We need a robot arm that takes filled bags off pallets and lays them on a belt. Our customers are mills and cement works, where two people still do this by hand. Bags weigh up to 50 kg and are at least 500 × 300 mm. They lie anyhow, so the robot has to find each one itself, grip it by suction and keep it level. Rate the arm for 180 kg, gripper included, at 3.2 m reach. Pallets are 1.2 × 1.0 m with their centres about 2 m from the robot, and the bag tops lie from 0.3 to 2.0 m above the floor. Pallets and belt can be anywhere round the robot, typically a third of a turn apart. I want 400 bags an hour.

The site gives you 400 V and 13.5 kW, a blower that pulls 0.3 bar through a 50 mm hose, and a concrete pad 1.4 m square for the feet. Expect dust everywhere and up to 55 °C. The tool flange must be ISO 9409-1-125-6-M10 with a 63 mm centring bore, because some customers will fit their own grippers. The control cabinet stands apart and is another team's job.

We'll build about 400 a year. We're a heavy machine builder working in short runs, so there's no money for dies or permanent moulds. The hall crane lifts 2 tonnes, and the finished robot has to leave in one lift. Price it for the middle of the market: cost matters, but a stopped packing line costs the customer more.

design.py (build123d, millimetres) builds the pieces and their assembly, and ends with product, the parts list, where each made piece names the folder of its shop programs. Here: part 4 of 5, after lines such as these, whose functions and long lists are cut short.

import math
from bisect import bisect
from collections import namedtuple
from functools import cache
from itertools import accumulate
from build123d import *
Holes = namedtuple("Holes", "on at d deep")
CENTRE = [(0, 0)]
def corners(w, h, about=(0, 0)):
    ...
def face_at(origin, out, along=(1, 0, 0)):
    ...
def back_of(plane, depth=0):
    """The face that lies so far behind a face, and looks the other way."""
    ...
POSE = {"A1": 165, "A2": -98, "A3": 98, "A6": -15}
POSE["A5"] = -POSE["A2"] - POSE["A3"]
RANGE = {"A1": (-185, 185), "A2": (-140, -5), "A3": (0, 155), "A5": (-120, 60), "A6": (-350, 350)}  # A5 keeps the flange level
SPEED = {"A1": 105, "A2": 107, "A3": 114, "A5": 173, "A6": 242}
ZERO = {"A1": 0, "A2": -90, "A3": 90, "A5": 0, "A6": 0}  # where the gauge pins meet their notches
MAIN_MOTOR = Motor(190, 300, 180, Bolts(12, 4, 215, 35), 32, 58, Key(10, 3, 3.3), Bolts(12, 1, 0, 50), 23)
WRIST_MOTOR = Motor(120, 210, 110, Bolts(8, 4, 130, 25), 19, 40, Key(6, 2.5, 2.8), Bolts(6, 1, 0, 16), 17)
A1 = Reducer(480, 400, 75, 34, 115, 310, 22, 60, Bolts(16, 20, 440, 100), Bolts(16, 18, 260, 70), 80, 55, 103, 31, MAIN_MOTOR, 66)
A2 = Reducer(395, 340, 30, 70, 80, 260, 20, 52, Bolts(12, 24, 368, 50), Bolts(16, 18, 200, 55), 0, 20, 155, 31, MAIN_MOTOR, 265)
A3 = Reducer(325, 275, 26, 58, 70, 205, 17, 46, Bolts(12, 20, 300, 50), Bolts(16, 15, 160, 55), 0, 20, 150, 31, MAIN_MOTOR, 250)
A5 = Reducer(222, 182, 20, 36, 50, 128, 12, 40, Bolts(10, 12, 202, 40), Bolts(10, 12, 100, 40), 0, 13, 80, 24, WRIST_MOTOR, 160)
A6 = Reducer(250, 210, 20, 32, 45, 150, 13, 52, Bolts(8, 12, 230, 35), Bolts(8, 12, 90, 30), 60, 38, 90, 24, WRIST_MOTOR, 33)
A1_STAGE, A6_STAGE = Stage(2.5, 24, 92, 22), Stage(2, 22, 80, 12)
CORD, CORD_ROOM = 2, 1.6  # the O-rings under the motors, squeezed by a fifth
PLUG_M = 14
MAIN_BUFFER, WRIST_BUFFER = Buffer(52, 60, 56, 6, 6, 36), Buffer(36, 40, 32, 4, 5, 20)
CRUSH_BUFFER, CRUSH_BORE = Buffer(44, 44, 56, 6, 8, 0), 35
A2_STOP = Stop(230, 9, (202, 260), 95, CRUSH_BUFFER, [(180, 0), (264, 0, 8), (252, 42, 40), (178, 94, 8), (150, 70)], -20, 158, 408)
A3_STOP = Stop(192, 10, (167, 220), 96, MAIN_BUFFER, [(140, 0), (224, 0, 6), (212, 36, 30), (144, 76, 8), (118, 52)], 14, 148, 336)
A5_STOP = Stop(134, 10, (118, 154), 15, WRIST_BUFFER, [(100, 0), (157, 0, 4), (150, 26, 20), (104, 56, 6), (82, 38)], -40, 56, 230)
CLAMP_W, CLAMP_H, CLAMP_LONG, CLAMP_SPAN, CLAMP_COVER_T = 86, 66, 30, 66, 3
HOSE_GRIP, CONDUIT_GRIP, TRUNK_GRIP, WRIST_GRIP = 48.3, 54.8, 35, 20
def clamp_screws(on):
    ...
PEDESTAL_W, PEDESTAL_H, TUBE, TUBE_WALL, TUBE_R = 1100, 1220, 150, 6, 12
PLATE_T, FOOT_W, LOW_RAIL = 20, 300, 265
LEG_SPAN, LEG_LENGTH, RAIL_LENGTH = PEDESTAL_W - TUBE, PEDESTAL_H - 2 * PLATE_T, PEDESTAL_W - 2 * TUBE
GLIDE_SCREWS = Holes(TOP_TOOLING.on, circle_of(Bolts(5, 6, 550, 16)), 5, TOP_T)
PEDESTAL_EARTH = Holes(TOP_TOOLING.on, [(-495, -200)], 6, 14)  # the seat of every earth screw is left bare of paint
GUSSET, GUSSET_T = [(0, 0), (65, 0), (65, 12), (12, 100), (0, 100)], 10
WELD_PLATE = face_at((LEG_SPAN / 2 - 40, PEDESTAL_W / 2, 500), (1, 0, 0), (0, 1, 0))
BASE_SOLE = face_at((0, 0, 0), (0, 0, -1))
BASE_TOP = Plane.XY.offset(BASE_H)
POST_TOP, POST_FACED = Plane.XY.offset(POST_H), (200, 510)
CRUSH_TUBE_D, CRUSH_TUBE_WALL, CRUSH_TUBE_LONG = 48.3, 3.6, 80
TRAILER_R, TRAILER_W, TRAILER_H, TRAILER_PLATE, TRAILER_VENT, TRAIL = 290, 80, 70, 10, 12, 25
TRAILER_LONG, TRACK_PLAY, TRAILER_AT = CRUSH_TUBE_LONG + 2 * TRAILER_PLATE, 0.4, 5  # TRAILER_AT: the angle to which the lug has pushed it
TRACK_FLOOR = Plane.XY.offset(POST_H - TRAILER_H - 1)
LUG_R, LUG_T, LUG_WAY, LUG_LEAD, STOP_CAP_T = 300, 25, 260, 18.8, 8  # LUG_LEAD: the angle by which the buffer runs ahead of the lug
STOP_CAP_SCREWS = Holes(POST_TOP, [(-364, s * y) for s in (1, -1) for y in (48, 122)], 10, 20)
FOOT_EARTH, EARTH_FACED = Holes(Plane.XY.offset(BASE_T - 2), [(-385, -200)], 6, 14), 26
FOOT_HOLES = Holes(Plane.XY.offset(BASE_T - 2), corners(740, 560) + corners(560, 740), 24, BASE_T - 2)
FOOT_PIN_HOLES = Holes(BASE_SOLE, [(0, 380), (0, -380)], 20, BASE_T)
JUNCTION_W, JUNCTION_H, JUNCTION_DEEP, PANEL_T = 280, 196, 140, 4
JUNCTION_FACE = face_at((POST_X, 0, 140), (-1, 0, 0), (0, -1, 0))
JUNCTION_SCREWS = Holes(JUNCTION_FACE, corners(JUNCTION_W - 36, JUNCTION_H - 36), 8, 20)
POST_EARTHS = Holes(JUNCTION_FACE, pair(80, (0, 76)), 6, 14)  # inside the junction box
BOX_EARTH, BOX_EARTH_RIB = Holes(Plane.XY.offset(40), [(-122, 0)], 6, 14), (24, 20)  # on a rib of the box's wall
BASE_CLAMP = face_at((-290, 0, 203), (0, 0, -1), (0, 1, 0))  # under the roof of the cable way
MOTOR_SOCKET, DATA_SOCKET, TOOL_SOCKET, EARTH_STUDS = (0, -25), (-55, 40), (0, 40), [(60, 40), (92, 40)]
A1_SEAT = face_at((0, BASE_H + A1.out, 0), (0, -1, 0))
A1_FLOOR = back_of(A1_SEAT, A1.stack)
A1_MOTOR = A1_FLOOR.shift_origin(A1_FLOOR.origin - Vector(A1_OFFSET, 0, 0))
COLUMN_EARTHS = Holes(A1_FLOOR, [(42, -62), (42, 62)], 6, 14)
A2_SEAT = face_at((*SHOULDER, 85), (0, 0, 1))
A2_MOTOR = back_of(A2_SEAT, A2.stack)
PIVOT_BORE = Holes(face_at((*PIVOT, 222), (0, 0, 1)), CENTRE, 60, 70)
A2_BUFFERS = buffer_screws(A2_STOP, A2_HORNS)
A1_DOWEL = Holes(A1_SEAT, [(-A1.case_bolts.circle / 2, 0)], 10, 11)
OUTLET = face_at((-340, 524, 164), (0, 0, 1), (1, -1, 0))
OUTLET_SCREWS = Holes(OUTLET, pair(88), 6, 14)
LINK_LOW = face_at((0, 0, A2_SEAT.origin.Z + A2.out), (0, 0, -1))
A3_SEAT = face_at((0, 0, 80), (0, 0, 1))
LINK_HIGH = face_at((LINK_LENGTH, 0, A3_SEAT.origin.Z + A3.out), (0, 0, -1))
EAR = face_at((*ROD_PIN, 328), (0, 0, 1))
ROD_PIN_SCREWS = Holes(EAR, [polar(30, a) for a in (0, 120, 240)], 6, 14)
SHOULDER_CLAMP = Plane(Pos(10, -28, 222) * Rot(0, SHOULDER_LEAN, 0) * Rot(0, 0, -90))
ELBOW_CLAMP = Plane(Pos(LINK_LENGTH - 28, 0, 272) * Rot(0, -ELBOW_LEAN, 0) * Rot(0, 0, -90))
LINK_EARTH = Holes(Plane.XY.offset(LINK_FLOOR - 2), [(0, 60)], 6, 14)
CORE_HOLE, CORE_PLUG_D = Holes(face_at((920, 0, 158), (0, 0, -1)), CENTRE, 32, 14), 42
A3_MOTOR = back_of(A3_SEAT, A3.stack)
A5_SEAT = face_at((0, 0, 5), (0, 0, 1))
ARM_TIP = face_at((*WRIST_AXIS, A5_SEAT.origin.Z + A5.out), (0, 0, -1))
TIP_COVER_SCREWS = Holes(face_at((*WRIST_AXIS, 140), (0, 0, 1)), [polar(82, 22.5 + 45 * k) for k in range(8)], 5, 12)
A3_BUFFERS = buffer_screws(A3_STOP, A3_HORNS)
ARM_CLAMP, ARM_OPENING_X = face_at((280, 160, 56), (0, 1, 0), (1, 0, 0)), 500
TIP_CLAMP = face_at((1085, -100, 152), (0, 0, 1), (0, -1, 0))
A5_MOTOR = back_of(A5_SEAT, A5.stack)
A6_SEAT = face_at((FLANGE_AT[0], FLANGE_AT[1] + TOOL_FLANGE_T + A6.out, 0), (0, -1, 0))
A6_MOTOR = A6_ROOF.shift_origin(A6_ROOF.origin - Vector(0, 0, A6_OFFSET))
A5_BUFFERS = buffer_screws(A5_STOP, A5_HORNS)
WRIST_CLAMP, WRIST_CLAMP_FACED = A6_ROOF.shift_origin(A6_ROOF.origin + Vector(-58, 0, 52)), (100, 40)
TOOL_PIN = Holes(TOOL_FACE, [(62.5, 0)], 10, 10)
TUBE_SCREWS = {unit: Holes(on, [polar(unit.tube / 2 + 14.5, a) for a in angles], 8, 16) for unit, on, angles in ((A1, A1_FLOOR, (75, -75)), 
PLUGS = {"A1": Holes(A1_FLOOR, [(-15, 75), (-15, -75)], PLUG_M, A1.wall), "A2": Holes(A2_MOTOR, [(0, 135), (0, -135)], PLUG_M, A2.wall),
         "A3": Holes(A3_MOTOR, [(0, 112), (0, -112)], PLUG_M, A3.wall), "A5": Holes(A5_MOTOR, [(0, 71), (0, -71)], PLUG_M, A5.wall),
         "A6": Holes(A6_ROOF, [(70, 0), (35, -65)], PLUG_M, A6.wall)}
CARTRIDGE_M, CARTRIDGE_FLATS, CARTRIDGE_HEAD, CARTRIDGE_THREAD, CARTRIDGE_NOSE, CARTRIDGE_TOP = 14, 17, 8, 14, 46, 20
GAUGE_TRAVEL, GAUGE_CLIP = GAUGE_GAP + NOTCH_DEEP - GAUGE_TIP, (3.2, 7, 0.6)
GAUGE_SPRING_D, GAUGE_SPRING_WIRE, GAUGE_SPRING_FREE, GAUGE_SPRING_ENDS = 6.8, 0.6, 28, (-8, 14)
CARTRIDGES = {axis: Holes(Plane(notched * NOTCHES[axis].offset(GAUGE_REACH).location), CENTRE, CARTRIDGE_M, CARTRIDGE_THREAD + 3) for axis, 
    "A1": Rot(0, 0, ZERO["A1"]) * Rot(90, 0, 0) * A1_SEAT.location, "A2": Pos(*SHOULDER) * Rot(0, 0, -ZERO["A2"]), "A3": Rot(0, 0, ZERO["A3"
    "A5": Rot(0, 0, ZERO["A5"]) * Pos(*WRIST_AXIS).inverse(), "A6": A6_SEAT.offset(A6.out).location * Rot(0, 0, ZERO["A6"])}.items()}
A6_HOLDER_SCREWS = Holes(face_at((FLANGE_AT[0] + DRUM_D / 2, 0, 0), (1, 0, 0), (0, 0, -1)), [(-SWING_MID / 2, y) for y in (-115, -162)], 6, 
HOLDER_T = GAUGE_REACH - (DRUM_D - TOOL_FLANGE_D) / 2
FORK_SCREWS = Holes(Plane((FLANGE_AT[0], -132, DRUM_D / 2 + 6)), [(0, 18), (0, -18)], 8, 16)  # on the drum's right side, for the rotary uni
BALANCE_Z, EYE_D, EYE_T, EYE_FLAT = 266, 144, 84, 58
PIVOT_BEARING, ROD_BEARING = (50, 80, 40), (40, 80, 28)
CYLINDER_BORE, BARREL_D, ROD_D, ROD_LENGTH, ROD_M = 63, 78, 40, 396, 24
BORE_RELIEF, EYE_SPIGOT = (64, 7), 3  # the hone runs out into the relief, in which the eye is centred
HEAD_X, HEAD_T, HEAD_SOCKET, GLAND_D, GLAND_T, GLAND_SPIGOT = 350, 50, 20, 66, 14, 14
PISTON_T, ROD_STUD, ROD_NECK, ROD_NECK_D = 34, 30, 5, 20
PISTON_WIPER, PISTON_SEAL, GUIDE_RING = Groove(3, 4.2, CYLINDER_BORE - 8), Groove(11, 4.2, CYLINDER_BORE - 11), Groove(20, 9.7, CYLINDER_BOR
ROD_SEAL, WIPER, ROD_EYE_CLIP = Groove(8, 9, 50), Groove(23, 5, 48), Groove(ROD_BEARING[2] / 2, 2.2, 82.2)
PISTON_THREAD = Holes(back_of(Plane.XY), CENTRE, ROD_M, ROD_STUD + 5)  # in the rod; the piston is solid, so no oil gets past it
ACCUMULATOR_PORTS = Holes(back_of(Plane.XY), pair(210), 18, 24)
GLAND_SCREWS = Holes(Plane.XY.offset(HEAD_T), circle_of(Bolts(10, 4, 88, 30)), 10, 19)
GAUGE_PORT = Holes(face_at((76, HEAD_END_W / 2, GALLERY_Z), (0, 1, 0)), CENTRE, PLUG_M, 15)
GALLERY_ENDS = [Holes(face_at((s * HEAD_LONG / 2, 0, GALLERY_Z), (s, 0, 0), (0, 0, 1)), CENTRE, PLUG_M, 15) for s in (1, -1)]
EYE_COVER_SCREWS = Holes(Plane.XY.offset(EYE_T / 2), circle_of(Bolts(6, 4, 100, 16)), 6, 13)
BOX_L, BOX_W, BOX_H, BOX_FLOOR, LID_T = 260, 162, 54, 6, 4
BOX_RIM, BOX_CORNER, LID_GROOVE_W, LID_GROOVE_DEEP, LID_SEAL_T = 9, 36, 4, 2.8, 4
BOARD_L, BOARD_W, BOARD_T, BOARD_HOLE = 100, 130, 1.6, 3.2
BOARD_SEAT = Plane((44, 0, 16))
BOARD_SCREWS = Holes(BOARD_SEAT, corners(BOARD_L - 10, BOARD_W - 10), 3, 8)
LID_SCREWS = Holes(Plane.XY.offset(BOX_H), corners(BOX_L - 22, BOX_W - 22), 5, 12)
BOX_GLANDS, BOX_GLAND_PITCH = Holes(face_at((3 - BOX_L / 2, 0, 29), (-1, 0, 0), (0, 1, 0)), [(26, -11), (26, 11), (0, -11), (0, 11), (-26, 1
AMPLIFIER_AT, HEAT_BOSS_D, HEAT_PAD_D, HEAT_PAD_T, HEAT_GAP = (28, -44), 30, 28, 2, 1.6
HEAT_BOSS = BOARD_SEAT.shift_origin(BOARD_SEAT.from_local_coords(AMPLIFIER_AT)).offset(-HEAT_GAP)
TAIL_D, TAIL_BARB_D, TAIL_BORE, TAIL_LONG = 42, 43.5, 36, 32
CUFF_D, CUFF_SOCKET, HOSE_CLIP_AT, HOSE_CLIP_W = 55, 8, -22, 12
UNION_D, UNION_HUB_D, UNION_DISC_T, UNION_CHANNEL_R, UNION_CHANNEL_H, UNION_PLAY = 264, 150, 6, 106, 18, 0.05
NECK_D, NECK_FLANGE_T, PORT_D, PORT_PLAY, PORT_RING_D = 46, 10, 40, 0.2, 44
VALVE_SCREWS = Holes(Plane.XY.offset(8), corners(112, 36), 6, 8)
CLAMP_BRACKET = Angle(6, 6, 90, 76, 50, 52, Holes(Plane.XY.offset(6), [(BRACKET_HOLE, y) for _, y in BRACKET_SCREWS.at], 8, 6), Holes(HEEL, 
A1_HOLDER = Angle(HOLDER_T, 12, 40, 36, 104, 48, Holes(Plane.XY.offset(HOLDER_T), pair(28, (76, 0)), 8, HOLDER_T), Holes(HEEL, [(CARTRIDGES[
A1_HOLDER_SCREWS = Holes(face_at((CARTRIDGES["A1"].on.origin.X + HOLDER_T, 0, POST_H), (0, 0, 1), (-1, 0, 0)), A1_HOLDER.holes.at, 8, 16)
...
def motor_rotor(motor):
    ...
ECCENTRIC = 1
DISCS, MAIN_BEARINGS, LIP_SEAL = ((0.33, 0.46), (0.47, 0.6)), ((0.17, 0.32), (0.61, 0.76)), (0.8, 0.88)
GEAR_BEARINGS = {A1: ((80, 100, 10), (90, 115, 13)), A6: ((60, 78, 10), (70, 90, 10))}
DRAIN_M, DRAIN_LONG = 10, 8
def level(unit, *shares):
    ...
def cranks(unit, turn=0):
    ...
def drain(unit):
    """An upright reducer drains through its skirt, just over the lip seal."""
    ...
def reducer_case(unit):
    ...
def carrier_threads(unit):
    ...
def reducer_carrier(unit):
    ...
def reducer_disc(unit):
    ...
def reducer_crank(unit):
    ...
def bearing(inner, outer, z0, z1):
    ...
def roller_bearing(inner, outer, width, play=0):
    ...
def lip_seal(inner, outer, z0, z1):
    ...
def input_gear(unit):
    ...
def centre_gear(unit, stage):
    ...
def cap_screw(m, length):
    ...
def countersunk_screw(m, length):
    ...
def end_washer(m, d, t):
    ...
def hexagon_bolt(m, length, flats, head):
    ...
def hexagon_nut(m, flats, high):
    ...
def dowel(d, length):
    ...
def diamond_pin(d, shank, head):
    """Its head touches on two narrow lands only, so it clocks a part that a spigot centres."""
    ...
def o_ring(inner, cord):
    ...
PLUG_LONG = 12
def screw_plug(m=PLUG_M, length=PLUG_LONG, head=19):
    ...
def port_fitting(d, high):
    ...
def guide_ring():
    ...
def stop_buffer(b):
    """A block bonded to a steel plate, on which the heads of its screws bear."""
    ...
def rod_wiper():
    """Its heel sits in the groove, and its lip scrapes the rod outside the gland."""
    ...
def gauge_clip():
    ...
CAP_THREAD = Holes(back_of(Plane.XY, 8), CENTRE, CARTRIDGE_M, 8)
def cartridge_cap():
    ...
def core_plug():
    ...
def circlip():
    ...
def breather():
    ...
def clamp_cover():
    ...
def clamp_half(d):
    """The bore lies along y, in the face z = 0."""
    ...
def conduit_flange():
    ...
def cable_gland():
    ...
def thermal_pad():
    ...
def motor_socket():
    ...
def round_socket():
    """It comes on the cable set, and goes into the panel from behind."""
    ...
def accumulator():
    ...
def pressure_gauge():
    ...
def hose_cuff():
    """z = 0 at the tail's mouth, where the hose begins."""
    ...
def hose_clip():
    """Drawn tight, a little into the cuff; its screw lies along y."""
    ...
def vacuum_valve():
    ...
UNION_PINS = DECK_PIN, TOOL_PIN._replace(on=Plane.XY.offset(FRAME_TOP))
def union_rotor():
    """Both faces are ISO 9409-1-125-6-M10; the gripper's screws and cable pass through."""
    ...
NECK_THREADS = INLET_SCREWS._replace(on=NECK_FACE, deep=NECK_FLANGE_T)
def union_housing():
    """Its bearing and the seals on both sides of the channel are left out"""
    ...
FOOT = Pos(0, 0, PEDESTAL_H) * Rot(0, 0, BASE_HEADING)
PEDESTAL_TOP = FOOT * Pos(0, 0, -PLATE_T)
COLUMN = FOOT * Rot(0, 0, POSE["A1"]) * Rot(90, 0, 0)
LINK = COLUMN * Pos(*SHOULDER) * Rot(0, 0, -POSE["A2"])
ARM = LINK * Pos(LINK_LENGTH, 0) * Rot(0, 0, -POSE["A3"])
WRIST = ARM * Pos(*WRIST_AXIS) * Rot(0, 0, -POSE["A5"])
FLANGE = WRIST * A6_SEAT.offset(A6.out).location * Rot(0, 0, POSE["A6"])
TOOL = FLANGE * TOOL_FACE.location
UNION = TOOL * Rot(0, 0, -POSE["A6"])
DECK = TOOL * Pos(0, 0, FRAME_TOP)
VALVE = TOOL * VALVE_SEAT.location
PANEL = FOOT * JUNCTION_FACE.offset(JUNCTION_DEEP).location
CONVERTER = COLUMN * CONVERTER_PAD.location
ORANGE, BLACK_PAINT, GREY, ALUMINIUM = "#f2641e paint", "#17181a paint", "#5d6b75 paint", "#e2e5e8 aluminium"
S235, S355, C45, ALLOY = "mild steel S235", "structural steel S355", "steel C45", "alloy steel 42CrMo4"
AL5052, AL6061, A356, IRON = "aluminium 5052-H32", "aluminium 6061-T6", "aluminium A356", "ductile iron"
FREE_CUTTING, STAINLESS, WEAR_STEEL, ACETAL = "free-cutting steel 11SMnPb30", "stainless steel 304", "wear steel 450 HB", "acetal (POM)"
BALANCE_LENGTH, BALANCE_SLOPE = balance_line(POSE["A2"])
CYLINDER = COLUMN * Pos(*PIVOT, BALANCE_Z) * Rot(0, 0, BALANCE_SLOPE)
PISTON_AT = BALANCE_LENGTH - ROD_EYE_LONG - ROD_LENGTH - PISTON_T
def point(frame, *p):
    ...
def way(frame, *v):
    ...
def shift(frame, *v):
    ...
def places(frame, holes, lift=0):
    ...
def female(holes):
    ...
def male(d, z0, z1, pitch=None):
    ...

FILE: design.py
class Robot:
    """The parts list: each piece, the place and body of each copy, the joins, the joints and the order of assembly."""

    def __init__(self):
        self.pieces, self.makers, self.places, self.bodies, self.holds, self.motors, self.earths = ({} for _ in range(7))
        self.joins, self.joints, self.couples, self.drives, self.stops, self.springs = ([] for _ in range(6))
        self.benches, self.laid, self.cuffs = [[]], {}, {}

    def made(self, name, maker, material, finish, **more):
        self.pieces[name], self.makers[name] = {"folder": name.lower().replace(" ", "_"), "material": material, "finish": finish, **more}, maker
        return name

    def bought(self, name, maker, what, finish="steel", **more):
        self.pieces[name], self.makers[name] = {"bought": what, "finish": finish, **more}, maker
        return name

    def copies(self, name):
        shape = self.makers[name]()
        return [place * shape for place in self.places[name]]

    def stand(self, name, body, *spots):
        before = self.places.setdefault(name, [])
        names = [f"{name}-{len(before) + k + 1}" for k in range(len(spots))]
        before += spots
        self.bodies.setdefault(body, []).extend(names)
        return names

    def step(self, names, source=None, travel=60, **more):
        self.benches[-1].append({"put": names, **({"from": source, "travel": travel} if source and self.benches[-1] else {}), **more})

    def put(self, name, body, *spots, side=(0, 0, 1), travel=60, join=None):
        """Fits copies from the given side of their own frame; join: what they are joined to, and how."""
        names = self.stand(name, body, *spots)
        self.step(names, way(spots[0], *side), travel)
        self.joins += [[n, *join] for n in names if join]
        return names[0]

    def through(self, count, *moves):
        """The last so many steps come in through an opening, by these further moves."""
        for step in self.benches[-1][-count:]:
            travel = step.pop("travel")
            step["path"] = [[travel * v for v in step.pop("from")], *moves]

    def begin(self):
        self.benches.append([])

    def end(self, group, source=None, travel=300, **more):
        steps = self.benches.pop()
        self.benches[-1].append({"group": group, "steps": steps})
        self.step(["@" + group], source, travel, **more)

    def screws(self, body, frame, holes, length, lift=0, locked=True):
        """Cap screws of class 10.9. All get thread lock, but for earth screws and those next to polycarbonate."""
        size = f"M{holes.d}x{length}"
        name = self.bought(f"Screw {size}" + ", thread lock" * locked, lambda: cap_screw(holes.d, length), f"ISO4762 {size}", "blackened steel" if locked else "zinc steel")
        return self.put(name, body, *places(frame, holes, lift), travel=length + 5)

    def countersunk(self, body, m, length, *spots):
        size = f"M{m}x{length}"
        self.put(self.bought(f"Countersunk screw {size}, thread lock", lambda: countersunk_screw(m, length), f"ISO10642 {size}", "blackened steel"), body, *spots, travel=length + 5)

    def wide_washers(self, body, frame, holes, length, lift=0):
        self.put(self.bought("Wide washer", lambda: ring(8.4, 30, 0, 3), "heavy washer 8.4 x 30 x 3", "zinc steel", grams=15), body, *places(frame, holes, lift), travel=20)
        self.screws(body, frame, holes, length, lift + 3)

    def earth(self, name, body, spot, out, length=12):
        """An earth screw of its own, on a toothed washer; out: the way that the wire leaves."""
        self.put(self.bought("Toothed lock washer", lambda: ring(6.4, 11, 0, 1), "toothed lock washer DIN 6798 A 6.4", "zinc steel", grams=0.4), body, spot, travel=10)
        screw = self.screws(body, spot, Holes(Plane.XY, CENTRE, 6, 0), length, 1, locked=False)
        self.earths[name] = {"on": screw, "by": "ring M6", "at": point(spot, 0, 0, 1), "out": way(spot, *out), "row": way(spot), "after": screw}

    def sprung_in(self, name, body, *spots):
        """Rings that are stretched or folded into their grooves."""
        self.step(self.stand(name, body, *spots), in_place="opened")

    def o_ring(self, name, inner, cord, compound="FKM"):
        return self.bought(f"{name} O-ring", lambda: o_ring(inner, cord), f"ORING {inner}x{cord}", "black rubber", material=f"rubber {compound}")

    def hinge(self, name, on, moves, frame, sense=1, **more):
        self.joints.append({"name": name, "type": "hinge", "on": on, "moves": moves, "at": point(frame), "axis": way(frame, 0, 0, sense), **more})

    def lay(self, harness):
        """The harness goes in now; its clamps, earth screws and covers follow it."""
        self.laid[harness] = self.benches[-1][-1]["put"][0]

    def halves(self, hold, body, frame, d):
        """The halves of a split clamp on the face frame; what they hold runs along y."""
        half = self.bought(f"Clamp half {d:.0f}", lambda: clamp_half(d), f"cable clamp half, DIN 3015 group 6, bore {d}", "black plastic", material="PP", grams=40)
        middle = frame * Pos(0, 0, CLAMP_H / 2)
        self.put(half, body, middle * Rot(0, 180, 0), side=(0, 0, -1), travel=20)
        self.holds[hold] = {"by": self.put(half, body, middle, travel=15), "at": point(middle), "along": way(middle, 0, 1, 0)}

    def clamp(self, hold, body, frame, d, length=80):
        self.halves(hold, body, frame, d)
        self.put(self.bought("Clamp cover", clamp_cover, "cover plate, DIN 3015 group 6", "blackened steel", grams=55), body, frame * Pos(0, 0, CLAMP_H), travel=20)
        self.holds[hold]["after"] = self.screws(body, frame, clamp_screws(Plane.XY), length, CLAMP_H + CLAMP_COVER_T)

    def cuff(self, name, body, mouth, tail):
        """The end of a suction hose: its cuff is pushed over the barbs of the tail, and a clip is drawn tight behind them."""
        self.begin()
        cuff = self.put(self.bought("Hose cuff", hose_cuff, "soft cuff for a 42 tail, which comes welded on the 50 spiral hose", "white plastic", material="TPU", grams=28), body, mouth, join=(tail, "press"))
        clip = self.bought("Hose clip", hose_clip, "worm-drive hose clip DIN 3017, 40-60 x 12", "stainless steel", grams=28)
        self.put(clip, body, mouth * Pos(0, 0, HOSE_CLIP_AT), side=(0, 0, -1), travel=30, join=(cuff, "clamp"))
        self.end(f"{name} cuff", way(mouth), TAIL_LONG + 10)
        self.cuffs[name] = plug(tail, "fitting", mouth, (0, 0, 0), (0, 0, 1))

    def bracket(self, name, shape, body, frame, length):
        """Gives the face on its leg."""
        self.put(name, body, frame, side=tuple(shape.holes.on.z_dir))
        self.screws(body, frame, shape.holes, length)
        return frame * shape.threads.on.location * Pos(shape.threads.at[0][0], 0) * Rot(0, 0, -90)

    def reducer(self, axis, unit, frame, case_body, out_body, turn, stage=None, key=0):
        """Fits a reducer to its housing; turn: the carrier's angle in the case; key: the input gear's."""
        what = f"{'hollow ' * bool(stage)}cycloidal reducer, {unit.d} across, ratio {unit.ratio}, {REDUCER_TORQUE[axis]} N m, with angular-contact main bearings"
        grams, gap, name = iter(REDUCER_GRAMS[axis]), unit.tail + unit.out, f"{axis} reducer "

        def part(role, maker, body, spots, finish="steel", **more):
            return self.stand(self.bought(name + role, maker, what, finish, grams=next(grams), **more), body, *spots)
        inner, outer, out = unit.hub + 0.02, unit.hub + 2 * unit.race, frame * Rot(0, 0, turn)
        names = part("case", lambda: reducer_case(unit), case_body, [frame], ORANGE, **({"threads": female(drain(unit))} if stage else {}))
        names += part("carrier", lambda: reducer_carrier(unit), out_body, [out], threads=female(carrier_threads(unit)))
        # The crankshafts turn and the discs orbit in the carrier, with whose body they are listed
        names += part("lobed disc", lambda: reducer_disc(unit), out_body, [out * Pos(ECCENTRIC, 0), out * Pos(-ECCENTRIC, 0, (DISCS[1][0] - DISCS[0][0]) * gap)])
        names += part("crankshaft", lambda: reducer_crank(unit), out_body, [out * Pos(*p) for p in cranks(unit)])
        names += part("main bearing", lambda: bearing(inner, outer, *level(unit, *MAIN_BEARINGS[0])), case_body, [frame * Pos(0, 0, (z - MAIN_BEARINGS[0][0]) * gap) for z, _ in MAIN_BEARINGS])
        names += part("lip seal", lambda: lip_seal(inner, outer, *level(unit, *LIP_SEAL)), case_body, [frame], "black rubber", material="rubber FKM")
        if stage:
            z = wheel_level(unit, stage)
            names += part("centre gear", lambda: centre_gear(unit, stage), f"{axis} centre gear", [frame * Rot(0, 0, 180 / stage.wheel)])
            for role, (d, across, width), top in zip(("upper gear bearing", "lower gear bearing"), GEAR_BEARINGS[unit], (z, *level(unit, 0.12))):
                names += part(role, lambda size=(d + 0.02, across - 0.02, top, top + width): bearing(*size), f"{axis} centre gear", [frame])
            self.hinge(f"{axis} centre gear", case_body, f"{axis} centre gear", frame * Pos(0, 0, z + 5))
        else:
            part("input gear", lambda: input_gear(unit), f"{axis} rotor", [frame * Rot(0, 0, key)])
        self.begin()
        self.step(names)
        self.sprung_in(self.o_ring(axis, unit.body - 5, 3), case_body, frame * Pos(0, 0, -7))
        if stage:
            bung = self.bought("Drain plug", lambda: screw_plug(DRAIN_M, DRAIN_LONG, 14), "magnetic drain plug M10 with seal", "zinc steel", grams=10, threads=male(DRAIN_M, 0, -DRAIN_LONG))
            self.put(bung, case_body, *places(frame, drain(unit)), travel=15)
        self.end(name.strip(), way(frame), 120)
        holes = case_screws(unit, Plane.XY)
        self.screws(case_body, frame, holes._replace(at=holes.at[2:-2]) if unit is A1 else holes, unit.case_bolts.length, unit.flange)
        first = "centre gear" if stage else "input gear"
        self.couples.append({"follows": f"{axis} {'centre gear' if stage else 'rotor'}", "drive": axis, "ratio": unit.ratio * REDUCER_SENSE[axis], "between": [f"{name}{first}-1", f"{name}crankshaft-1"], "unit": True})

    def motor(self, axis, unit, link, on, body, turn, stage=None, key=0):
        """Fits the oil plugs, and the motor with its O-ring and its pinion or the reducer's input gear."""
        motor, frame = unit.motor, link * on.location * Rot(180, 0, 0) * Rot(0, 0, turn)
        (size, what, grams), shaft, rotor = MOTOR_TYPE[motor], frame * Rot(0, 0, key), f"{axis} rotor"

        def part(role, maker, share, finish, spot=frame, on_body=body, **more):
            return self.stand(self.bought(f"{size} motor {role}", maker, what, finish, grams=round(share * grams), **more), on_body, spot)
        names = part("housing", lambda: motor_housing(motor), 0.24, "#232528 paint")
        names += part("rotor", lambda: motor_rotor(motor), 0.26, "steel", shaft, rotor, threads=female(shaft_thread(motor)))
        for role, share, finish in (("stator", 0.36, "copper"), ("brake", 0.1, "blackened steel"), ("resolver", 0.02, "brass")):
            names += part(role, lambda role=role: ring(*motor_zone(motor, role)), share, finish)
        front, rear = motor_zone(motor, "front bearing"), motor_zone(motor, "rear bearing")
        for z in (0, rear[2] - front[2]):
            names += part("bearing", lambda: bearing(*front), 0.01, "steel", frame * Pos(0, 0, z))
        self.put(self.bought("Oil plug", screw_plug, "screw plug DIN 908 M14x1.5 with seal", "zinc steel", grams=20, threads=male(PLUG_M, 0, -PLUG_LONG)), body, *places(link, PLUGS[axis]), travel=20)
        self.begin()
        self.step(names)
        self.sprung_in(self.o_ring(f"{size} flange", motor.spigot, CORD), body, frame * Pos(0, 0, CORD_ROOM / 2))
        if stage:
            teeth = f"input pinion, module {stage.module}, {stage.pinion} teeth, case-hardened to 60 HRC and ground to grade 5, keyway DIN 6885"
            gear = self.bought(f"{axis} pinion", lambda: pinion(stage, motor), teeth, grams=PINION_GRAMS[axis])
            gear = self.put(gear, rotor, shaft)
            m, (d, t, length), tip = motor.end_screw.m, END_WASHER[motor], shaft * Pos(0, 0, motor.shaft_length + PINION_PROUD)
            self.put(self.bought(f"{axis} end washer", lambda: end_washer(m, d, t), f"countersunk shaft end washer {d} x {t} for M{m}", "blackened steel", grams=round(d * d * t / 190)), rotor, tip, travel=20)
            self.countersunk(rotor, m, length, tip * Pos(0, 0, t))
            self.couples.append({"follows": rotor, "drive": f"{axis} centre gear", "ratio": -stage.wheel / stage.pinion, "between": [gear, f"{axis} reducer centre gear-1"]})
        else:
            self.step([f"{axis} reducer input gear-1"], way(frame))
            self.screws(rotor, shaft, shaft_thread(motor), motor.end_screw.length, end_screw_grip(motor))
        self.end(f"{axis} motor", way(frame, 0, 0, -1), 400 if stage else 140)
        self.screws(body, link, motor_screws(motor, on), motor.bolts.length, motor.side // 10)
        self.hinge(rotor, body, rotor, frame)
        self.drives.append({"joint": axis, "by": [names[2], names[1]], "rated": RATED[axis], "peak": PEAK[axis], "speed": SPEED[axis], "brake": True})
        self.motors[axis] = (names[0], frame, motor)

    def buffers(self, body, link, stop, seats):
        b = stop.buffer
        if b is CRUSH_BUFFER:
            name = self.made("Crush cup", make_crush_cup, S235, "blackened steel")
        else:
            what = f"polyurethane buffer {b.wide} x {b.long} x {b.high} on a steel plate, 95 Shore A"
            name = self.bought("Stop buffer" if b is MAIN_BUFFER else "Wrist buffer", lambda: stop_buffer(b), what, "black rubber", grams=310 if b is MAIN_BUFFER else 85)
        for holes in seats:
            self.put(name, body, link * holes.on.location, travel=20)
            self.screws(body, link, holes, 12 if b is WRIST_BUFFER else 20 if b is CRUSH_BUFFER else 16, b.plate)

    def cartridge(self, axis, body, link, notched):
        """Its spring keeps the gauge pin clear of the other link until the probe presses it."""
        spot, slider = link * CARTRIDGES[axis].on.location, f"{axis} gauge pin"
        threads = male(CARTRIDGE_M, -3, -CARTRIDGE_THREAD) + male(CARTRIDGE_M, CARTRIDGE_HEAD + 3, CARTRIDGE_TOP)
        clip, (floor, top) = self.bought("Gauge clip", gauge_clip, f"DIN6799 {GAUGE_CLIP[0]}", "stainless steel"), GAUGE_SPRING_ENDS
        self.begin()
        shell = self.put(self.made("Zeroing cartridge", make_zeroing_cartridge, FREE_CUTTING, "zinc steel", threads=threads), body, spot)
        spring = self.put(self.made("Gauge spring", make_gauge_spring, STAINLESS, "stainless steel"), body, spot * Pos(0, 0, floor), travel=35)
        self.begin()
        pin = self.put(self.made("Gauge pin", make_gauge_pin, STAINLESS, "stainless steel"), slider, spot)
        self.put(clip, slider, spot * Pos(0, 0, top), side=(-1, 0, 0), travel=10)
        self.end(slider, way(spot), 80)
        keeper = self.put(clip, slider, spot * Pos(0, 0, GAUGE_GROOVES[0].z), side=(-1, 0, 0), travel=10)
        self.end(f"{axis} cartridge", way(spot), 60)
        cap = self.bought("Cartridge cap", cartridge_cap, "protective screw cap M14x1.5", "black plastic", material="PA6", grams=2, threads=female(CAP_THREAD))
        self.put(cap, body, spot * Pos(0, 0, CARTRIDGE_TOP), travel=15)
        self.joints.append({"name": slider, "type": "slide", "on": body, "moves": slider, "at": point(spot, 0, 0, -CARTRIDGE_NOSE / 2), "axis": way(spot, 0, 0, -1),
                            "range": [0, GAUGE_TRAVEL], "after": {axis: ZERO[axis] - POSE[axis]}})
        self.stops += [{"joint": slider, "at": 0, "between": [keeper, shell]}, {"joint": slider, "at": GAUGE_TRAVEL, "between": [pin, notched]}]
        self.springs.append({"copy": spring, "from": [body, point(spot, 0, 0, floor)], "to": [slider, point(spot, 0, 0, top)]})

    def axis(self, name, on, moves, frame, sense):
        self.hinge(name, on, moves, frame, sense, range=[end - POSE[name] for end in RANGE[name]])


REDUCER_TORQUE = {"A1": 4900, "A2": 7000, "A3": 4900, "A5": 1200, "A6": 900}
# case, carrier, lobed disc, crankshaft, main bearing, seal, first gear, its bearings
REDUCER_GRAMS = {"A1": (48000, 48000, 11000, 1700, 3700, 150, 6600, 160, 280), "A2": (22000, 36000, 8400, 1700, 2900, 120, 850), "A3": (13500, 19000, 4400, 850, 1700, 80, 900),
                 "A5": (5200, 4900, 1100, 220, 480, 30, 230), "A6": (6300, 5100, 1200, 160, 540, 40, 1800, 110, 140)}
PINION_GRAMS = {"A1": 650, "A6": 260}
REDUCER_SENSE = {"A1": 1, "A2": -1, "A3": 1, "A5": 1, "A6": 1}
# At the joint: what the reducer bears, or what the motor gives through it at 85% efficiency, if that is less
RATED = {"A1": 4900, "A2": 6300, "A3": 4900, "A5": 1080, "A6": 800}
PEAK = {"A1": 12000, "A2": 17000, "A3": 12000, "A5": 2900, "A6": 2100}
# Rated power, torque at standstill, top speed. Both are wound for 1.33 N m/A, which is 390 V at 4,840 rpm; the axes' top speeds are for the seconds of a move
MOTOR_TYPE = {MAIN_MOTOR: ("Main", "AC servo motor 400 V 5.5 kW 28 N m, 5000 rpm, with shaft seal, resolver and 24 V brake 40 N m", 26000),
              WRIST_MOTOR: ("Wrist", "AC servo motor 400 V 2.5 kW 8 N m, 5000 rpm, with shaft seal, resolver and 24 V brake 12 N m", 9000)}


def fit_pedestal(robot):
    """Box sections and plates, MAG welded in a jig."""
    leg, rail = robot.made("Pedestal leg", make_pedestal_leg, S235, GREY), robot.made("Pedestal rail", make_pedestal_rail, S235, GREY)
    foot, spots = robot.made("Foot plate", make_foot_plate, S235, GREY), corners(LEG_SPAN, LEG_SPAN)
    robot.put(foot, "base", *[Pos(*p) for p in spots])
    legs = [robot.put(leg, "base", Pos(*p, PLATE_T), join=(f"{foot}-{k + 1}", "weld")) for k, p in enumerate(spots)]
    for k, p in enumerate(spots):
        for turn in (180, 270):
            spot = Pos(*p, PLATE_T) * Rot(0, 0, turn + 90 * k) * Pos(TUBE / 2, GUSSET_T / 2) * Rot(90, 0, 0)
            robot.joins.append([robot.put(robot.made("Foot gusset", make_foot_gusset, S235, GREY), "base", spot, side=(1, 1, 0), join=(legs[k], "weld")), f"{foot}-{k + 1}", "weld"])
    for z in (LOW_RAIL, PEDESTAL_H - PLATE_T - TUBE / 2):
        for k in range(4):
            name = robot.put(rail, "base", Rot(0, 0, 90 * k) * Pos(-RAIL_LENGTH / 2, LEG_SPAN / 2, z) * Rot(0, 90, 0), side=(0, 1, 0), travel=200, join=(legs[k], "weld"))
            robot.joins.append([name, legs[(k + 1) % 4], "weld"])
    top = robot.put(robot.made("Pedestal top", make_pedestal_top, S235, GREY), "base", PEDESTAL_TOP)
    robot.joins += [[top, name, "weld"] for name in legs + [f"{rail}-{k}" for k in range(5, 9)]]
    robot.put(robot.made("Weld plate", make_weld_plate, S235, GREY), "base", WELD_PLATE.location, side=(1, 0, 0), join=(legs[0], "weld"))
    robot.put(robot.made("Locating pin", make_locating_pin, C45, "blackened steel"), "base", *[FOOT * Pos(*p) for p in FOOT_PIN_HOLES.at], join=(top, "press"))
    glide = PEDESTAL_TOP * GLIDE_SCREWS.on.location
    robot.put(robot.made("Glide plate", make_glide_plate, ACETAL, "black plastic"), "base", glide)
    robot.countersunk("base", GLIDE_SCREWS.d, 16, *places(glide, GLIDE_HOLES))


def fit_base_and_column(robot):
    """Built upside down on the column, then turned over and set on the pedestal."""
    gear = COLUMN * A1_SEAT.location
    robot.begin()
    column = robot.put(robot.made("Rotating column", make_rotating_column, IRON, ORANGE), "column", COLUMN)
    robot.put(robot.bought("Case pin", lambda: diamond_pin(A1_DOWEL.d, A1_DOWEL.deep, 9), "hardened diamond locating pin 10 x 20", grams=10), "column", *places(COLUMN, A1_DOWEL, -A1_DOWEL.deep), join=(column, "press"))
    robot.reducer("A1", A1, gear, "column", "base", POSE["A1"], A1_STAGE)
    robot.put(robot.made("Stop lug", make_stop_lug, ALLOY, BLACK_PAINT), "column", gear * Pos(0, 0, A1.flange))
    robot.screws("column", gear, STOP_LUG_HOLES, 120, A1.flange)
    fit_cable_tube(robot, "A1", A1, make_a1_cable_tube, COLUMN, gear, column, "column", "base")
    base = robot.put(robot.made("Base frame", make_base_frame, IRON, BLACK_PAINT), "base", FOOT, side=(0, 0, -1), travel=200)
    robot.screws("base", FOOT, output_screws(A1, BASE_TOP), A1.out_bolts.length)
    robot.end("base and column", [0, 0, 1])
    washer = robot.bought("Foot washer", lambda: ring(25, 44, 0, 4), "ISO7089 M24", "zinc steel")
    robot.put(washer, "base", *places(FOOT, FOOT_HOLES))
    robot.put(robot.bought("Foot bolt", lambda: hexagon_bolt(24, 80, 36, 15), "ISO4017 M24x80", "zinc steel"), "base", *places(FOOT, FOOT_HOLES, 4), travel=90)
    under = FOOT_HOLES._replace(on=BASE_SOLE.offset(PLATE_T))
    robot.put(washer, "base", *places(FOOT, under))
    robot.put(robot.bought("Foot nut", lambda: hexagon_nut(24, 36, 21.5), "ISO4032 M24", "zinc steel"), "base", *places(FOOT, under, 4))
    holder = FOOT * A1_HOLDER_SCREWS.on.location
    trailer = FOOT * TRACK_FLOOR.location * Rot(0, 0, TRAILER_AT) * Pos(-TRAILER_R, 0, TRAILER_H / 2) * Rot(90, 0, 0)
    robot.begin()
    tube = robot.put(robot.made("Crush tube", make_crush_tube, S235, "blackened steel"), "trailing stop", trailer * Pos(0, 0, -CRUSH_TUBE_LONG / 2))
    for turn, end in ((0, TRAIL), (180, -TRAIL)):
        end_plate = robot.made("Trailing stop plate", make_trailing_stop_plate, WEAR_STEEL, "blackened steel")
        end_plate = robot.put(end_plate, "trailing stop", trailer * Rot(turn, 0, 0) * Pos(0, 0, CRUSH_TUBE_LONG / 2), join=(tube, "weld"))
        robot.stops.append({"joint": "trailing stop", "at": end - TRAILER_AT, "between": [end_plate, base]})
    robot.end("trailing stop", [0, 0, 1], TRAILER_H + 5)
    cap, top = robot.made("Stop cap", make_stop_cap, S235, BLACK_PAINT), FOOT * POST_TOP.location
    robot.put(cap, "base", top, top * Pos(0, 0, STOP_CAP_T) * Rot(180, 0, 0), travel=20)
    robot.screws("base", FOOT, STOP_CAP_SCREWS, 25, STOP_CAP_T)
    robot.bracket(robot.made("A1 gauge holder", make_a1_gauge_holder, S235, "zinc steel"), A1_HOLDER, "base", holder, 20)
    robot.cartridge("A1", "base", FOOT, "A1 reducer case-1")
    robot.motor("A1", A1, COLUMN, A1_MOTOR, "column", 180, A1_STAGE)
    robot.axis("A1", "base", "column", gear, -1)
    robot.hinge("trailing stop", "base", "trailing stop", FOOT * TRACK_FLOOR.location, range=[-TRAIL - TRAILER_AT, TRAIL - TRAILER_AT])


def fit_cable_tube(robot, axis, unit, maker, link, gear, housing, body, out_body):
    """It keeps the oil from the cables: an O-ring seals it in the housing, and a lip seal in the carrier."""
    rim, groove = gear * Pos(0, 0, -unit.stack), tube_groove(unit)
    robot.begin()
    robot.put(robot.made(f"{axis} cable tube", maker, S355, "blackened steel"), body, rim, join=(housing, "press"))
    robot.sprung_in(robot.o_ring(f"{axis} tube", unit.tube - 1, 3), body, rim * Pos(0, 0, groove.z + groove.width / 2))
    robot.end(f"{axis} tube", way(rim, 0, 0, -1), unit.stack + unit.out + 10)
    robot.wide_washers(body, link, TUBE_SCREWS[unit], 16)
    seal = robot.bought(f"{axis} tube seal", lambda: lip_seal(unit.tube - 1, unit.tube + 12.3, 0, 7), f"shaft seal {unit.tube} x {unit.tube + 12} x 7", "black rubber", material="rubber FKM", grams=20)
    robot.put(seal, out_body, gear * Pos(0, 0, unit.out - 10), join=(f"{axis} reducer carrier-1", "press"))


def fit_link_arm(robot):
    gear = COLUMN * A2_SEAT.location
    robot.reducer("A2", A2, gear, "column", "link arm", -POSE["A2"], key=90)
    robot.buffers("column", COLUMN, A2_STOP, A2_BUFFERS)
    robot.cartridge("A2", "column", COLUMN, "Link arm-1")
    link = robot.put(robot.made("Link arm", make_link_arm, IRON, ORANGE), "link arm", LINK, travel=200)
    robot.screws("link arm", LINK, output_screws(A2, LINK_LOW), A2.out_bolts.length)
    robot.put(robot.bought("Core plug", core_plug, "push-in cover plug for a 32 hole", "black plastic", material="PE", grams=5), "link arm", *places(LINK, CORE_HOLE), travel=20, join=(link, "press"))
    robot.motor("A2", A2, COLUMN, A2_MOTOR, "column", 90)
    robot.axis("A2", "column", "link arm", gear, -1)


def fit_arm(robot):
    gear = ARM * A3_SEAT.location
    robot.begin()
    robot.put(robot.made("Arm", make_arm, A356, ORANGE), "arm", ARM)
    robot.reducer("A3", A3, gear, "arm", "link arm", POSE["A3"], key=-90)
    robot.buffers("arm", ARM, A3_STOP, A3_BUFFERS)
    robot.cartridge("A3", "arm", ARM, "Link arm-1")
    robot.motor("A3", A3, ARM, A3_MOTOR, "arm", -90)
    robot.end("arm", way(ARM, 0, 0, -1))
    robot.screws("link arm", LINK, output_screws(A3, LINK_HIGH), A3.out_bolts.length)
    robot.axis("A3", "link arm", "arm", gear, -1)


def fit_wrist(robot):
    bend, turn = WRIST * A5_SEAT.location, WRIST * A6_SEAT.location
    robot.begin()
    frame = robot.put(robot.made("Swing frame", make_swing_frame, A356, ORANGE), "wrist", WRIST)
    robot.reducer("A5", A5, bend, "wrist", "arm", POSE["A5"], key=-90)
    robot.reducer("A6", A6, turn, "wrist", "flange", POSE["A6"], A6_STAGE)
    fit_cable_tube(robot, "A6", A6, make_a6_cable_tube, WRIST, turn, frame, "wrist", "flange")
    flange = robot.put(robot.made("Tool flange", make_tool_flange, ALLOY, "blackened steel"), "flange", FLANGE)
    robot.screws("flange", FLANGE, FLANGE_SCREWS, A6.out_bolts.length)
    robot.put(robot.bought("Flange pin", lambda: dowel(10.01, 20), "ISO2338 10x20"), "flange", *places(FLANGE, TOOL_PIN, -TOOL_PIN.deep), join=(flange, "press"))
    robot.buffers("wrist", WRIST, A5_STOP, A5_BUFFERS)
    robot.cartridge("A5", "wrist", WRIST, "Arm-1")
    robot.put(robot.made("A6 gauge holder", make_a6_gauge_holder, S235, "zinc steel"), "wrist", WRIST * A6_HOLDER_SCREWS.on.location)
    robot.screws("wrist", WRIST, A6_HOLDER_SCREWS, 20, HOLDER_T)
    robot.cartridge("A6", "wrist", WRIST, flange)
    robot.motor("A5", A5, WRIST, A5_MOTOR, "wrist", -90)
    robot.motor("A6", A6, WRIST, A6_MOTOR, "wrist", 180, A6_STAGE, -90)
    robot.end("wrist", way(WRIST, 0, 0, -1))
    robot.screws("arm", ARM, output_screws(A5, ARM_TIP), A5.out_bolts.length)
    robot.put(robot.made("Wrist cover", make_wrist_cover, AL5052, ORANGE), "arm", ARM * TIP_COVER_SCREWS.on.location)
    robot.screws("arm", ARM, TIP_COVER_SCREWS, 12, PANEL_T)
    robot.axis("A5", "arm", "wrist", bend, -1)
    robot.axis("A6", "wrist", "flange", turn, 1)

def fit_counterbalance(robot):
    """Charged to 135 bar where it is shortest. Its stroke of 245 drives 0.46 l of oil into 1.77 l of nitrogen: 188 bar, or 273 on a fast stroke at 55 C.

    That is 68% of what bursts the disc. At full reach it pulls with 35 kN and takes 6,800 of the 11,300 N m on A2, which leaves 4,500 to the drive.
    With the forward buffer folded flat the pins stand 860 apart, at 295 bar at most, and the piston is still 10 short of the gland.
    """
    def along(x):
        return CYLINDER * face_at((x, 0, 0), (1, 0, 0), (0, 1, 0)).location
    pivot, head, rod_eye, back = COLUMN * PIVOT_BORE.on.location, along(HEAD_X), CYLINDER * Pos(BALANCE_LENGTH, 0) * Rot(0, 0, 180), (0, 0, -1)
    robot.put(robot.made("Pivot pin", make_pivot_pin, ALLOY, "blackened steel"), "column", pivot, travel=80, join=("Rotating column-1", "press"))
    robot.begin()
    eye = robot.put(robot.made("Cylinder eye", make_cylinder_eye, S355, BLACK_PAINT), "cylinder", CYLINDER)
    barrel = robot.put(robot.made("Cylinder barrel", make_cylinder_barrel, S355, BLACK_PAINT), "cylinder", along(EYE_FLAT), join=(eye, "weld"))
    robot.put(robot.made("Cylinder head", make_cylinder_head, S355, BLACK_PAINT), "cylinder", head, join=(barrel, "weld"))
    robot.begin()
    end = robot.put(robot.made("Rod eye", make_rod_eye, ALLOY, BLACK_PAINT, threads=female(ROD_EYE_THREAD)), "piston rod", rod_eye)
    roller = robot.bought("Rod eye bearing", lambda: roller_bearing(*ROD_BEARING), "sealed spherical roller bearing BS2-2208, 40 x 80 x 28", grams=570)
    robot.put(roller, "piston rod", rod_eye, join=(end, "press"))
    clip = robot.bought("Rod eye circlip", circlip, "snap ring clip for bores SB 80, flat spring wire 2.8 x 2", "blackened steel", material="spring steel", grams=10, flexible=True)
    robot.sprung_in(clip, "piston rod", rod_eye * Pos(0, 0, ROD_EYE_CLIP.z + 0.05))
    ends = female(PISTON_THREAD) + male(ROD_M, ROD_LENGTH + ROD_NECK, ROD_LENGTH + ROD_STUD)  # both with thread lock
    robot.put(robot.made("Piston rod", make_piston_rod, ALLOY, "chrome", threads=ends), "piston rod", along(PISTON_AT + PISTON_T), side=back)
    robot.begin()
    gland, piston = along(HEAD_X + HEAD_T), along(PISTON_AT)
    robot.put(robot.made("Cylinder gland", make_cylinder_gland, IRON, BLACK_PAINT), "cylinder", gland)
    robot.sprung_in(robot.o_ring("Gland", GLAND_D - 5, 3, "NBR"), "cylinder", gland * Pos(0, 0, 6 - GLAND_SPIGOT))
    seal = robot.bought("Rod seal", lambda: lip_seal(ROD_D - 1, ROD_SEAL.d + 0.4, 0, ROD_SEAL.width - 1), "hydraulic rod seal 40 x 50 x 8", "black rubber", material="rubber NBR", grams=6)
    robot.sprung_in(seal, "cylinder", gland * Pos(0, 0, ROD_SEAL.z + 1))
    wiper = robot.bought("Rod wiper", rod_wiper, "rod wiper 40 x 48 x 8, for a housing ISO 6195 A", "black rubber", material="rubber NBR", grams=4)
    robot.sprung_in(wiper, "cylinder", gland * Pos(0, 0, WIPER.z + 0.2))
    robot.end("gland", way(head, *back), 360)
    robot.put(robot.made("Piston", make_piston, ALLOY, "steel", threads=male(ROD_M, PISTON_T + ROD_NECK, PISTON_T + ROD_STUD)), "piston rod", piston, side=back)
    for name, groove, what in (("Piston seal", PISTON_SEAL, "piston seal ISO 7425-1, 52 x 63 x 4.2, 400 bar"), ("Piston wiper", PISTON_WIPER, "outward wiper ring 55 x 63 x 4.2")):
        seal = robot.bought(name, lambda d=groove.d: ring(d, CYLINDER_BORE + (CYLINDER_BORE - d) / 8, 0.4, 3.8), what, "black rubber", material="rubber NBR", grams=5)
        robot.sprung_in(seal, "piston rod", piston * Pos(0, 0, groove.z))
    band = robot.bought("Piston guide ring", guide_ring, "guide strip 9.5 x 1.5, cut to length", "black plastic", material="PTFE", grams=6, flexible=True)
    robot.sprung_in(band, "piston rod", piston * Pos(0, 0, GUIDE_RING.z))
    robot.end("piston and gland", way(head), 340)
    robot.screws("cylinder", head, GLAND_SCREWS, 30, GLAND_T)
    robot.step(robot.benches[-1].pop()["put"], path=[[50 * v for v in way(head)], [120 * v for v in way(CYLINDER)]])  # in from the side, past the rod eye
    shell = robot.bought("Accumulator", accumulator, "hydraulic diaphragm accumulator 0.95 l, 400 bar, nitrogen at 125 bar, M18x1.5 stud with seal", "#1c2230 paint", grams=3600, threads=male(ACCUMULATOR_PORTS.d, 0, -14))
    robot.put(shell, "cylinder", *places(head, ACCUMULATOR_PORTS), travel=16)
    robot.put(robot.bought("Pressure gauge", pressure_gauge, "pressure gauge 50 mm, 400 bar, with seal", "stainless steel", grams=140, threads=male(PLUG_M, 0, -PLUG_LONG)), "cylinder", *places(head, GAUGE_PORT))
    fittings = (("Filling valve", lambda: port_fitting(20, 36), "test coupling M14x1.5 with check valve, seal and cap, 630 bar", 70),
                ("Rupture plug", lambda: port_fitting(14, 16), "screw-in rupture disc M14x1.5 with seal, 400 bar", 35))
    for port, (name, maker, what, grams) in zip(GALLERY_ENDS[::-1], fittings):  # the short one is on top, where the link arm passes as it folds the rear buffer
        robot.put(robot.bought(name, maker, what, "zinc steel", grams=grams, threads=male(PLUG_M, 0, -PLUG_LONG)), "cylinder", *places(head, port))
    vent = robot.bought("Breather", breather, "sintered bronze breather M8, 20 micron", "bronze", grams=8, threads=male(BREATHER_PORT.d, 0, -7))
    robot.put(vent, "cylinder", *places(CYLINDER, BREATHER_PORT), travel=25)
    robot.put(robot.bought("Pivot bearing", lambda: roller_bearing(*PIVOT_BEARING, play=0.03), "sealed cylindrical roller bearing NNF 5010, 50 x 80 x 40", grams=760), "cylinder", CYLINDER, travel=80, join=(eye, "press"))
    robot.put(robot.made("Eye cover", make_eye_cover, C45, BLACK_PAINT), "cylinder", CYLINDER)
    robot.screws("cylinder", CYLINDER, EYE_COVER_SCREWS, 16, 6)
    spacer = robot.made("Rod spacer", make_rod_spacer, ACETAL, "black plastic")
    spacers = [robot.put(spacer, "link arm", rod_eye * Rot(turn, 0, 0) * Pos(0, 0, ROD_BEARING[2] / 2), travel=20) for turn in (0, 180)]
    robot.end("counterbalance", way(CYLINDER), 250, turn={"at": point(CYLINDER), "axis": way(CYLINDER), "angle": -12})
    robot.put(robot.made("Pivot retainer", make_pivot_retainer, S235, "zinc steel"), "column", *places(pivot, PIVOT_SCREW, 0.3))
    robot.screws("column", pivot, PIVOT_SCREW, 35, STOP_CAP_T + 0.3)
    pin = robot.put(robot.made("Rod pin", make_rod_pin, ALLOY, "blackened steel"), "link arm", LINK * EAR.location, travel=140)
    robot.joins += [[name, pin, "press"] for name in spacers]
    robot.screws("link arm", LINK, ROD_PIN_SCREWS, 20, ROD_PIN_HEAD)
    robot.hinge("counterbalance pivot", "column", "cylinder", CYLINDER)
    robot.joints.append({"name": "counterbalance stroke", "type": "slide", "on": "cylinder", "moves": "piston rod", "at": point(head), "axis": way(head), "range": list(STROKE)})


STROKE = (EYE_FLAT + EYE_SPIGOT - PISTON_AT, HEAD_X + HEAD_T - GLAND_SPIGOT - PISTON_AT - PISTON_T)


def fit_electrics(robot):
    """The base breathes through its windows, so the sockets are potted at the back. The converter box is sealed, and its glands earth the six screens."""
    junction = FOOT * JUNCTION_FACE.location
    robot.put(robot.made("Junction box", make_junction_box, A356, BLACK_PAINT), "base", junction)
    robot.lay("Box bond")
    robot.lay("Pedestal bond")
    for name, spot, out in zip(("post earth", "frame earth"), places(FOOT, POST_EARTHS), ((-1, -0.3, 0), (1, -0.3, 0))):
        robot.earth(name, "base", spot, out)
    robot.earth("box earth", "base", *places(junction, BOX_EARTH), (1, 1, 0))
    robot.earth("foot earth", "base", *places(FOOT, FOOT_EARTH), (-1, 0, 0))
    robot.earth("pedestal earth", "base", *places(PEDESTAL_TOP, PEDESTAL_EARTH), (1, 0, 0))
    box = robot.put(robot.made("Converter box", make_converter_box, A356, BLACK_PAINT), "column", CONVERTER, travel=30)
    robot.put(robot.bought("Bonded washer", lambda: ring(6.2, 11, 0, 1), "bonded sealing washer M6", "zinc steel", grams=0.5), "column", *places(CONVERTER, BOX_FEET))
    robot.screws("column", CONVERTER, BOX_FEET, 16, 1)
    pad = robot.bought("Thermal pad", thermal_pad, f"self-adhesive thermal gap pad {HEAT_PAD_D} x {HEAT_PAD_T}, 3 W/mK", "grey rubber", material="silicone", grams=4)
    robot.put(pad, "column", CONVERTER * HEAT_BOSS.location, join=(box, "glue"))
    robot.put(robot.made("Converter board", make_converter_board, "FR4", "green"), "column", CONVERTER * BOARD_SEAT.location)
    robot.screws("column", CONVERTER, BOARD_SCREWS, 8, BOARD_T)
    gland = robot.bought("Cable gland", cable_gland, "brass EMC cable gland M12x1.5 with O-ring, for 3.5 to 7, which contacts the screen all round", "nickel", grams=15,
                         threads=male(BOX_GLANDS.d, 0, -7, BOX_GLAND_PITCH))
    for k, spot in enumerate(places(CONVERTER, BOX_GLANDS), 1):
        robot.holds[f"gland {k}"] = {"by": robot.put(gland, "column", spot, travel=20), "at": point(spot, 0, 0, 7), "along": way(spot)}
    spot = COLUMN * OUTLET.location
    outlet = robot.put(robot.bought("Conduit flange", conduit_flange, "flanged holder for corrugated conduit, 55 across", "black plastic", material="PA6", grams=70), "column", spot, travel=20)
    robot.holds["outlet"] = {"by": outlet, "at": point(spot, 0, 0, 13), "along": way(spot)}
    robot.screws("column", COLUMN, OUTLET_SCREWS, 20, 8)
    bracket = robot.made("Clamp bracket", make_clamp_bracket, S235, "zinc steel")
    trunk = robot.bracket(bracket, CLAMP_BRACKET, "column", COLUMN * A1_FLOOR.location * Pos(CLAMP_H / 2, 0), 20)
    well = [0, 0, 400]  # down beside the A1 motor
    robot.through(2, well)
    robot.lay("Cable set")
    robot.lay("Base bond")
    robot.begin()
    robot.put(robot.made("Connector panel", make_connector_panel, S235, BLACK_PAINT), "base", PANEL)
    socket = robot.bought("Motor socket", motor_socket, "heavy-duty bulkhead connector, size 24 B, 32 poles, 25 A 690 V, with leading earth contacts on a bar of five screws", "grey paint", grams=380)
    robot.put(socket, "base", PANEL * Pos(*MOTOR_SOCKET, PANEL_T))
    robot.screws("base", PANEL, PANEL_THREADS, 8, 4)
    kinds = ("Signal socket", "M17 panel socket, 8 poles"), ("Tool socket", "M17 hybrid panel socket, 4 screened Cat5e poles and 4 supply poles")
    for (name, what), spot in zip(kinds, places(PANEL, SIGNAL_SOCKETS)):
        robot.put(robot.bought(name, round_socket, what, "nickel", grams=45, threads=male(18, -PANEL_T, 20)), "base", spot, side=(0, 0, -1))
    nut = robot.bought("Socket nut", lambda: hexagon_nut(18, 24, 6), "lock nut M18x1.5", "nickel", grams=12, threads=female(Holes(Plane.XY.offset(6), CENTRE, 18, 6)))
    robot.put(nut, "base", *places(PANEL, SIGNAL_SOCKETS))
    stud, bond = places(PANEL, PANEL_EARTHS)
    robot.earth("base earth", "base", stud, (-1, 0, 0), 20)
    robot.earth("panel earth", "base", bond, (0, 1, 0), 16)
    for spot, z in ((bond, 5.2), (stud, 5.2), (stud, 10.4)):  # the cabinet's earth lead goes between the last two
        robot.put(robot.bought("Earth nut", lambda: hexagon_nut(6, 10, 5.2), "ISO4032 M6", "zinc steel"), "base", spot * Pos(0, 0, -PANEL_T - z), side=(0, 0, -1))
    robot.end("connector panel", way(PANEL), 80)
    robot.screws("base", FOOT, JUNCTION_SCREWS, 160, JUNCTION_DEEP + PANEL_T)
    robot.clamp("base", "base", FOOT * BASE_CLAMP.location, TRUNK_GRIP)
    robot.halves("column", "column", trunk, TRUNK_GRIP)  # the A1 motor stands close behind this clamp, so it is screwed from the bracket's side
    robot.put(robot.made("Nut plate", make_nut_plate, S235, "zinc steel"), "column", trunk * Pos(0, 0, CLAMP_H), side=(0, 1, 0), travel=40)
    robot.through(3, well)
    robot.holds["column"]["after"] = robot.screws("column", trunk, clamp_screws(back_of(Plane.XY, CLAMP_BRACKET.t)), 80)
    robot.through(1, [0, 0, 60], shift(COLUMN, -60, 0, 0), well)
    for name, spot in zip(("column earth", "onward earth"), places(COLUMN, COLUMN_EARTHS)):
        robot.earth(name, "column", spot, (1, 0, 0))
        robot.through(2, well)
    robot.earth("link earth", "link arm", places(LINK, LINK_EARTH)[0], (1, 0, 0))
    for hold, on in (("shoulder", SHOULDER_CLAMP), ("elbow", ELBOW_CLAMP)):
        robot.clamp(hold, "link arm", LINK * on.location, CONDUIT_GRIP)
    robot.clamp("arm", "arm", ARM * ARM_CLAMP.location, CONDUIT_GRIP)
    robot.clamp("tip", "arm", ARM * TIP_CLAMP.location, WRIST_GRIP)
    robot.clamp("wrist", "wrist", WRIST * WRIST_CLAMP.location, WRIST_GRIP)
    robot.put(robot.made("Converter seal", make_converter_seal, "foam", "black foam"), "column", CONVERTER * Pos(0, 0, BOX_H - LID_GROOVE_DEEP), travel=20)
    robot.put(robot.made("Converter lid", make_converter_lid, AL5052, BLACK_PAINT), "column", CONVERTER * LID_SCREWS.on.location, travel=20)
    robot.screws("column", CONVERTER, LID_SCREWS, 12, LID_T)


def fit_rotary_union(robot):
    """Built on the gripper's top plate, and screwed to the flange with it. The fork leaves the housing free to follow its own bearing."""
    what = "hollow rotary union for vacuum, one passage DN 34, on a sealed four-point bearing, faces ISO 9409-1-125"
    seal, up = robot.o_ring("Port", PORT_RING_D, CORD, "NBR"), (0, 0, -1)
    robot.begin()
    robot.put(robot.made("Gripper top", make_gripper_top, AL6061, ALUMINIUM), "flange", DECK)
    robot.put(robot.made("Centring ring", make_centring_ring, S355, "blackened steel"), "flange", DECK, side=up)
    robot.begin()
    rotor, = robot.stand(robot.bought("Union rotor", union_rotor, what, ALUMINIUM, grams=2100), "flange", TOOL)
    housing, = robot.stand(robot.bought("Union housing", union_housing, what, ALUMINIUM, grams=1900, threads=female(NECK_THREADS)), "wrist", UNION)
    robot.step([rotor, housing])
    robot.put("Flange pin", "flange", *places(TOOL, UNION_PINS[1], -TOOL_PIN.deep), join=(rotor, "press"))
    robot.sprung_in(seal, "flange", DECK * Pos(0, UNION_CHANNEL_R, -CORD_ROOM / 2))
    robot.end("rotary union", way(TOOL, *up), 40)
    robot.end("gripper top", way(TOOL), 60)
    robot.screws("flange", DECK, DECK_FLANGE_HOLES, 65)
    fork = WRIST * FORK_SCREWS.on.location
    robot.put(robot.made("Union fork", make_union_fork, S235, "zinc steel"), "wrist", fork, side=(0, 1, 0), travel=50)
    robot.screws("wrist", fork, FORK_HOLES, 20)
    robot.begin()
    valve = "3/2 vacuum solenoid valve DN 34, 24 V 18 W, sucks when unpowered, with non-return flap, dust filter, a flanged inlet and a barbed 42 tail"
    robot.put(robot.bought("Vacuum valve", vacuum_valve, valve, "#4a5058 aluminium", grams=2100), "flange", VALVE)
    robot.sprung_in(seal, "flange", VALVE * Pos(0, 0, CORD_ROOM / 2))
    robot.end("vacuum valve", way(TOOL), 30)
    robot.screws("flange", VALVE, VALVE_SCREWS, 20)
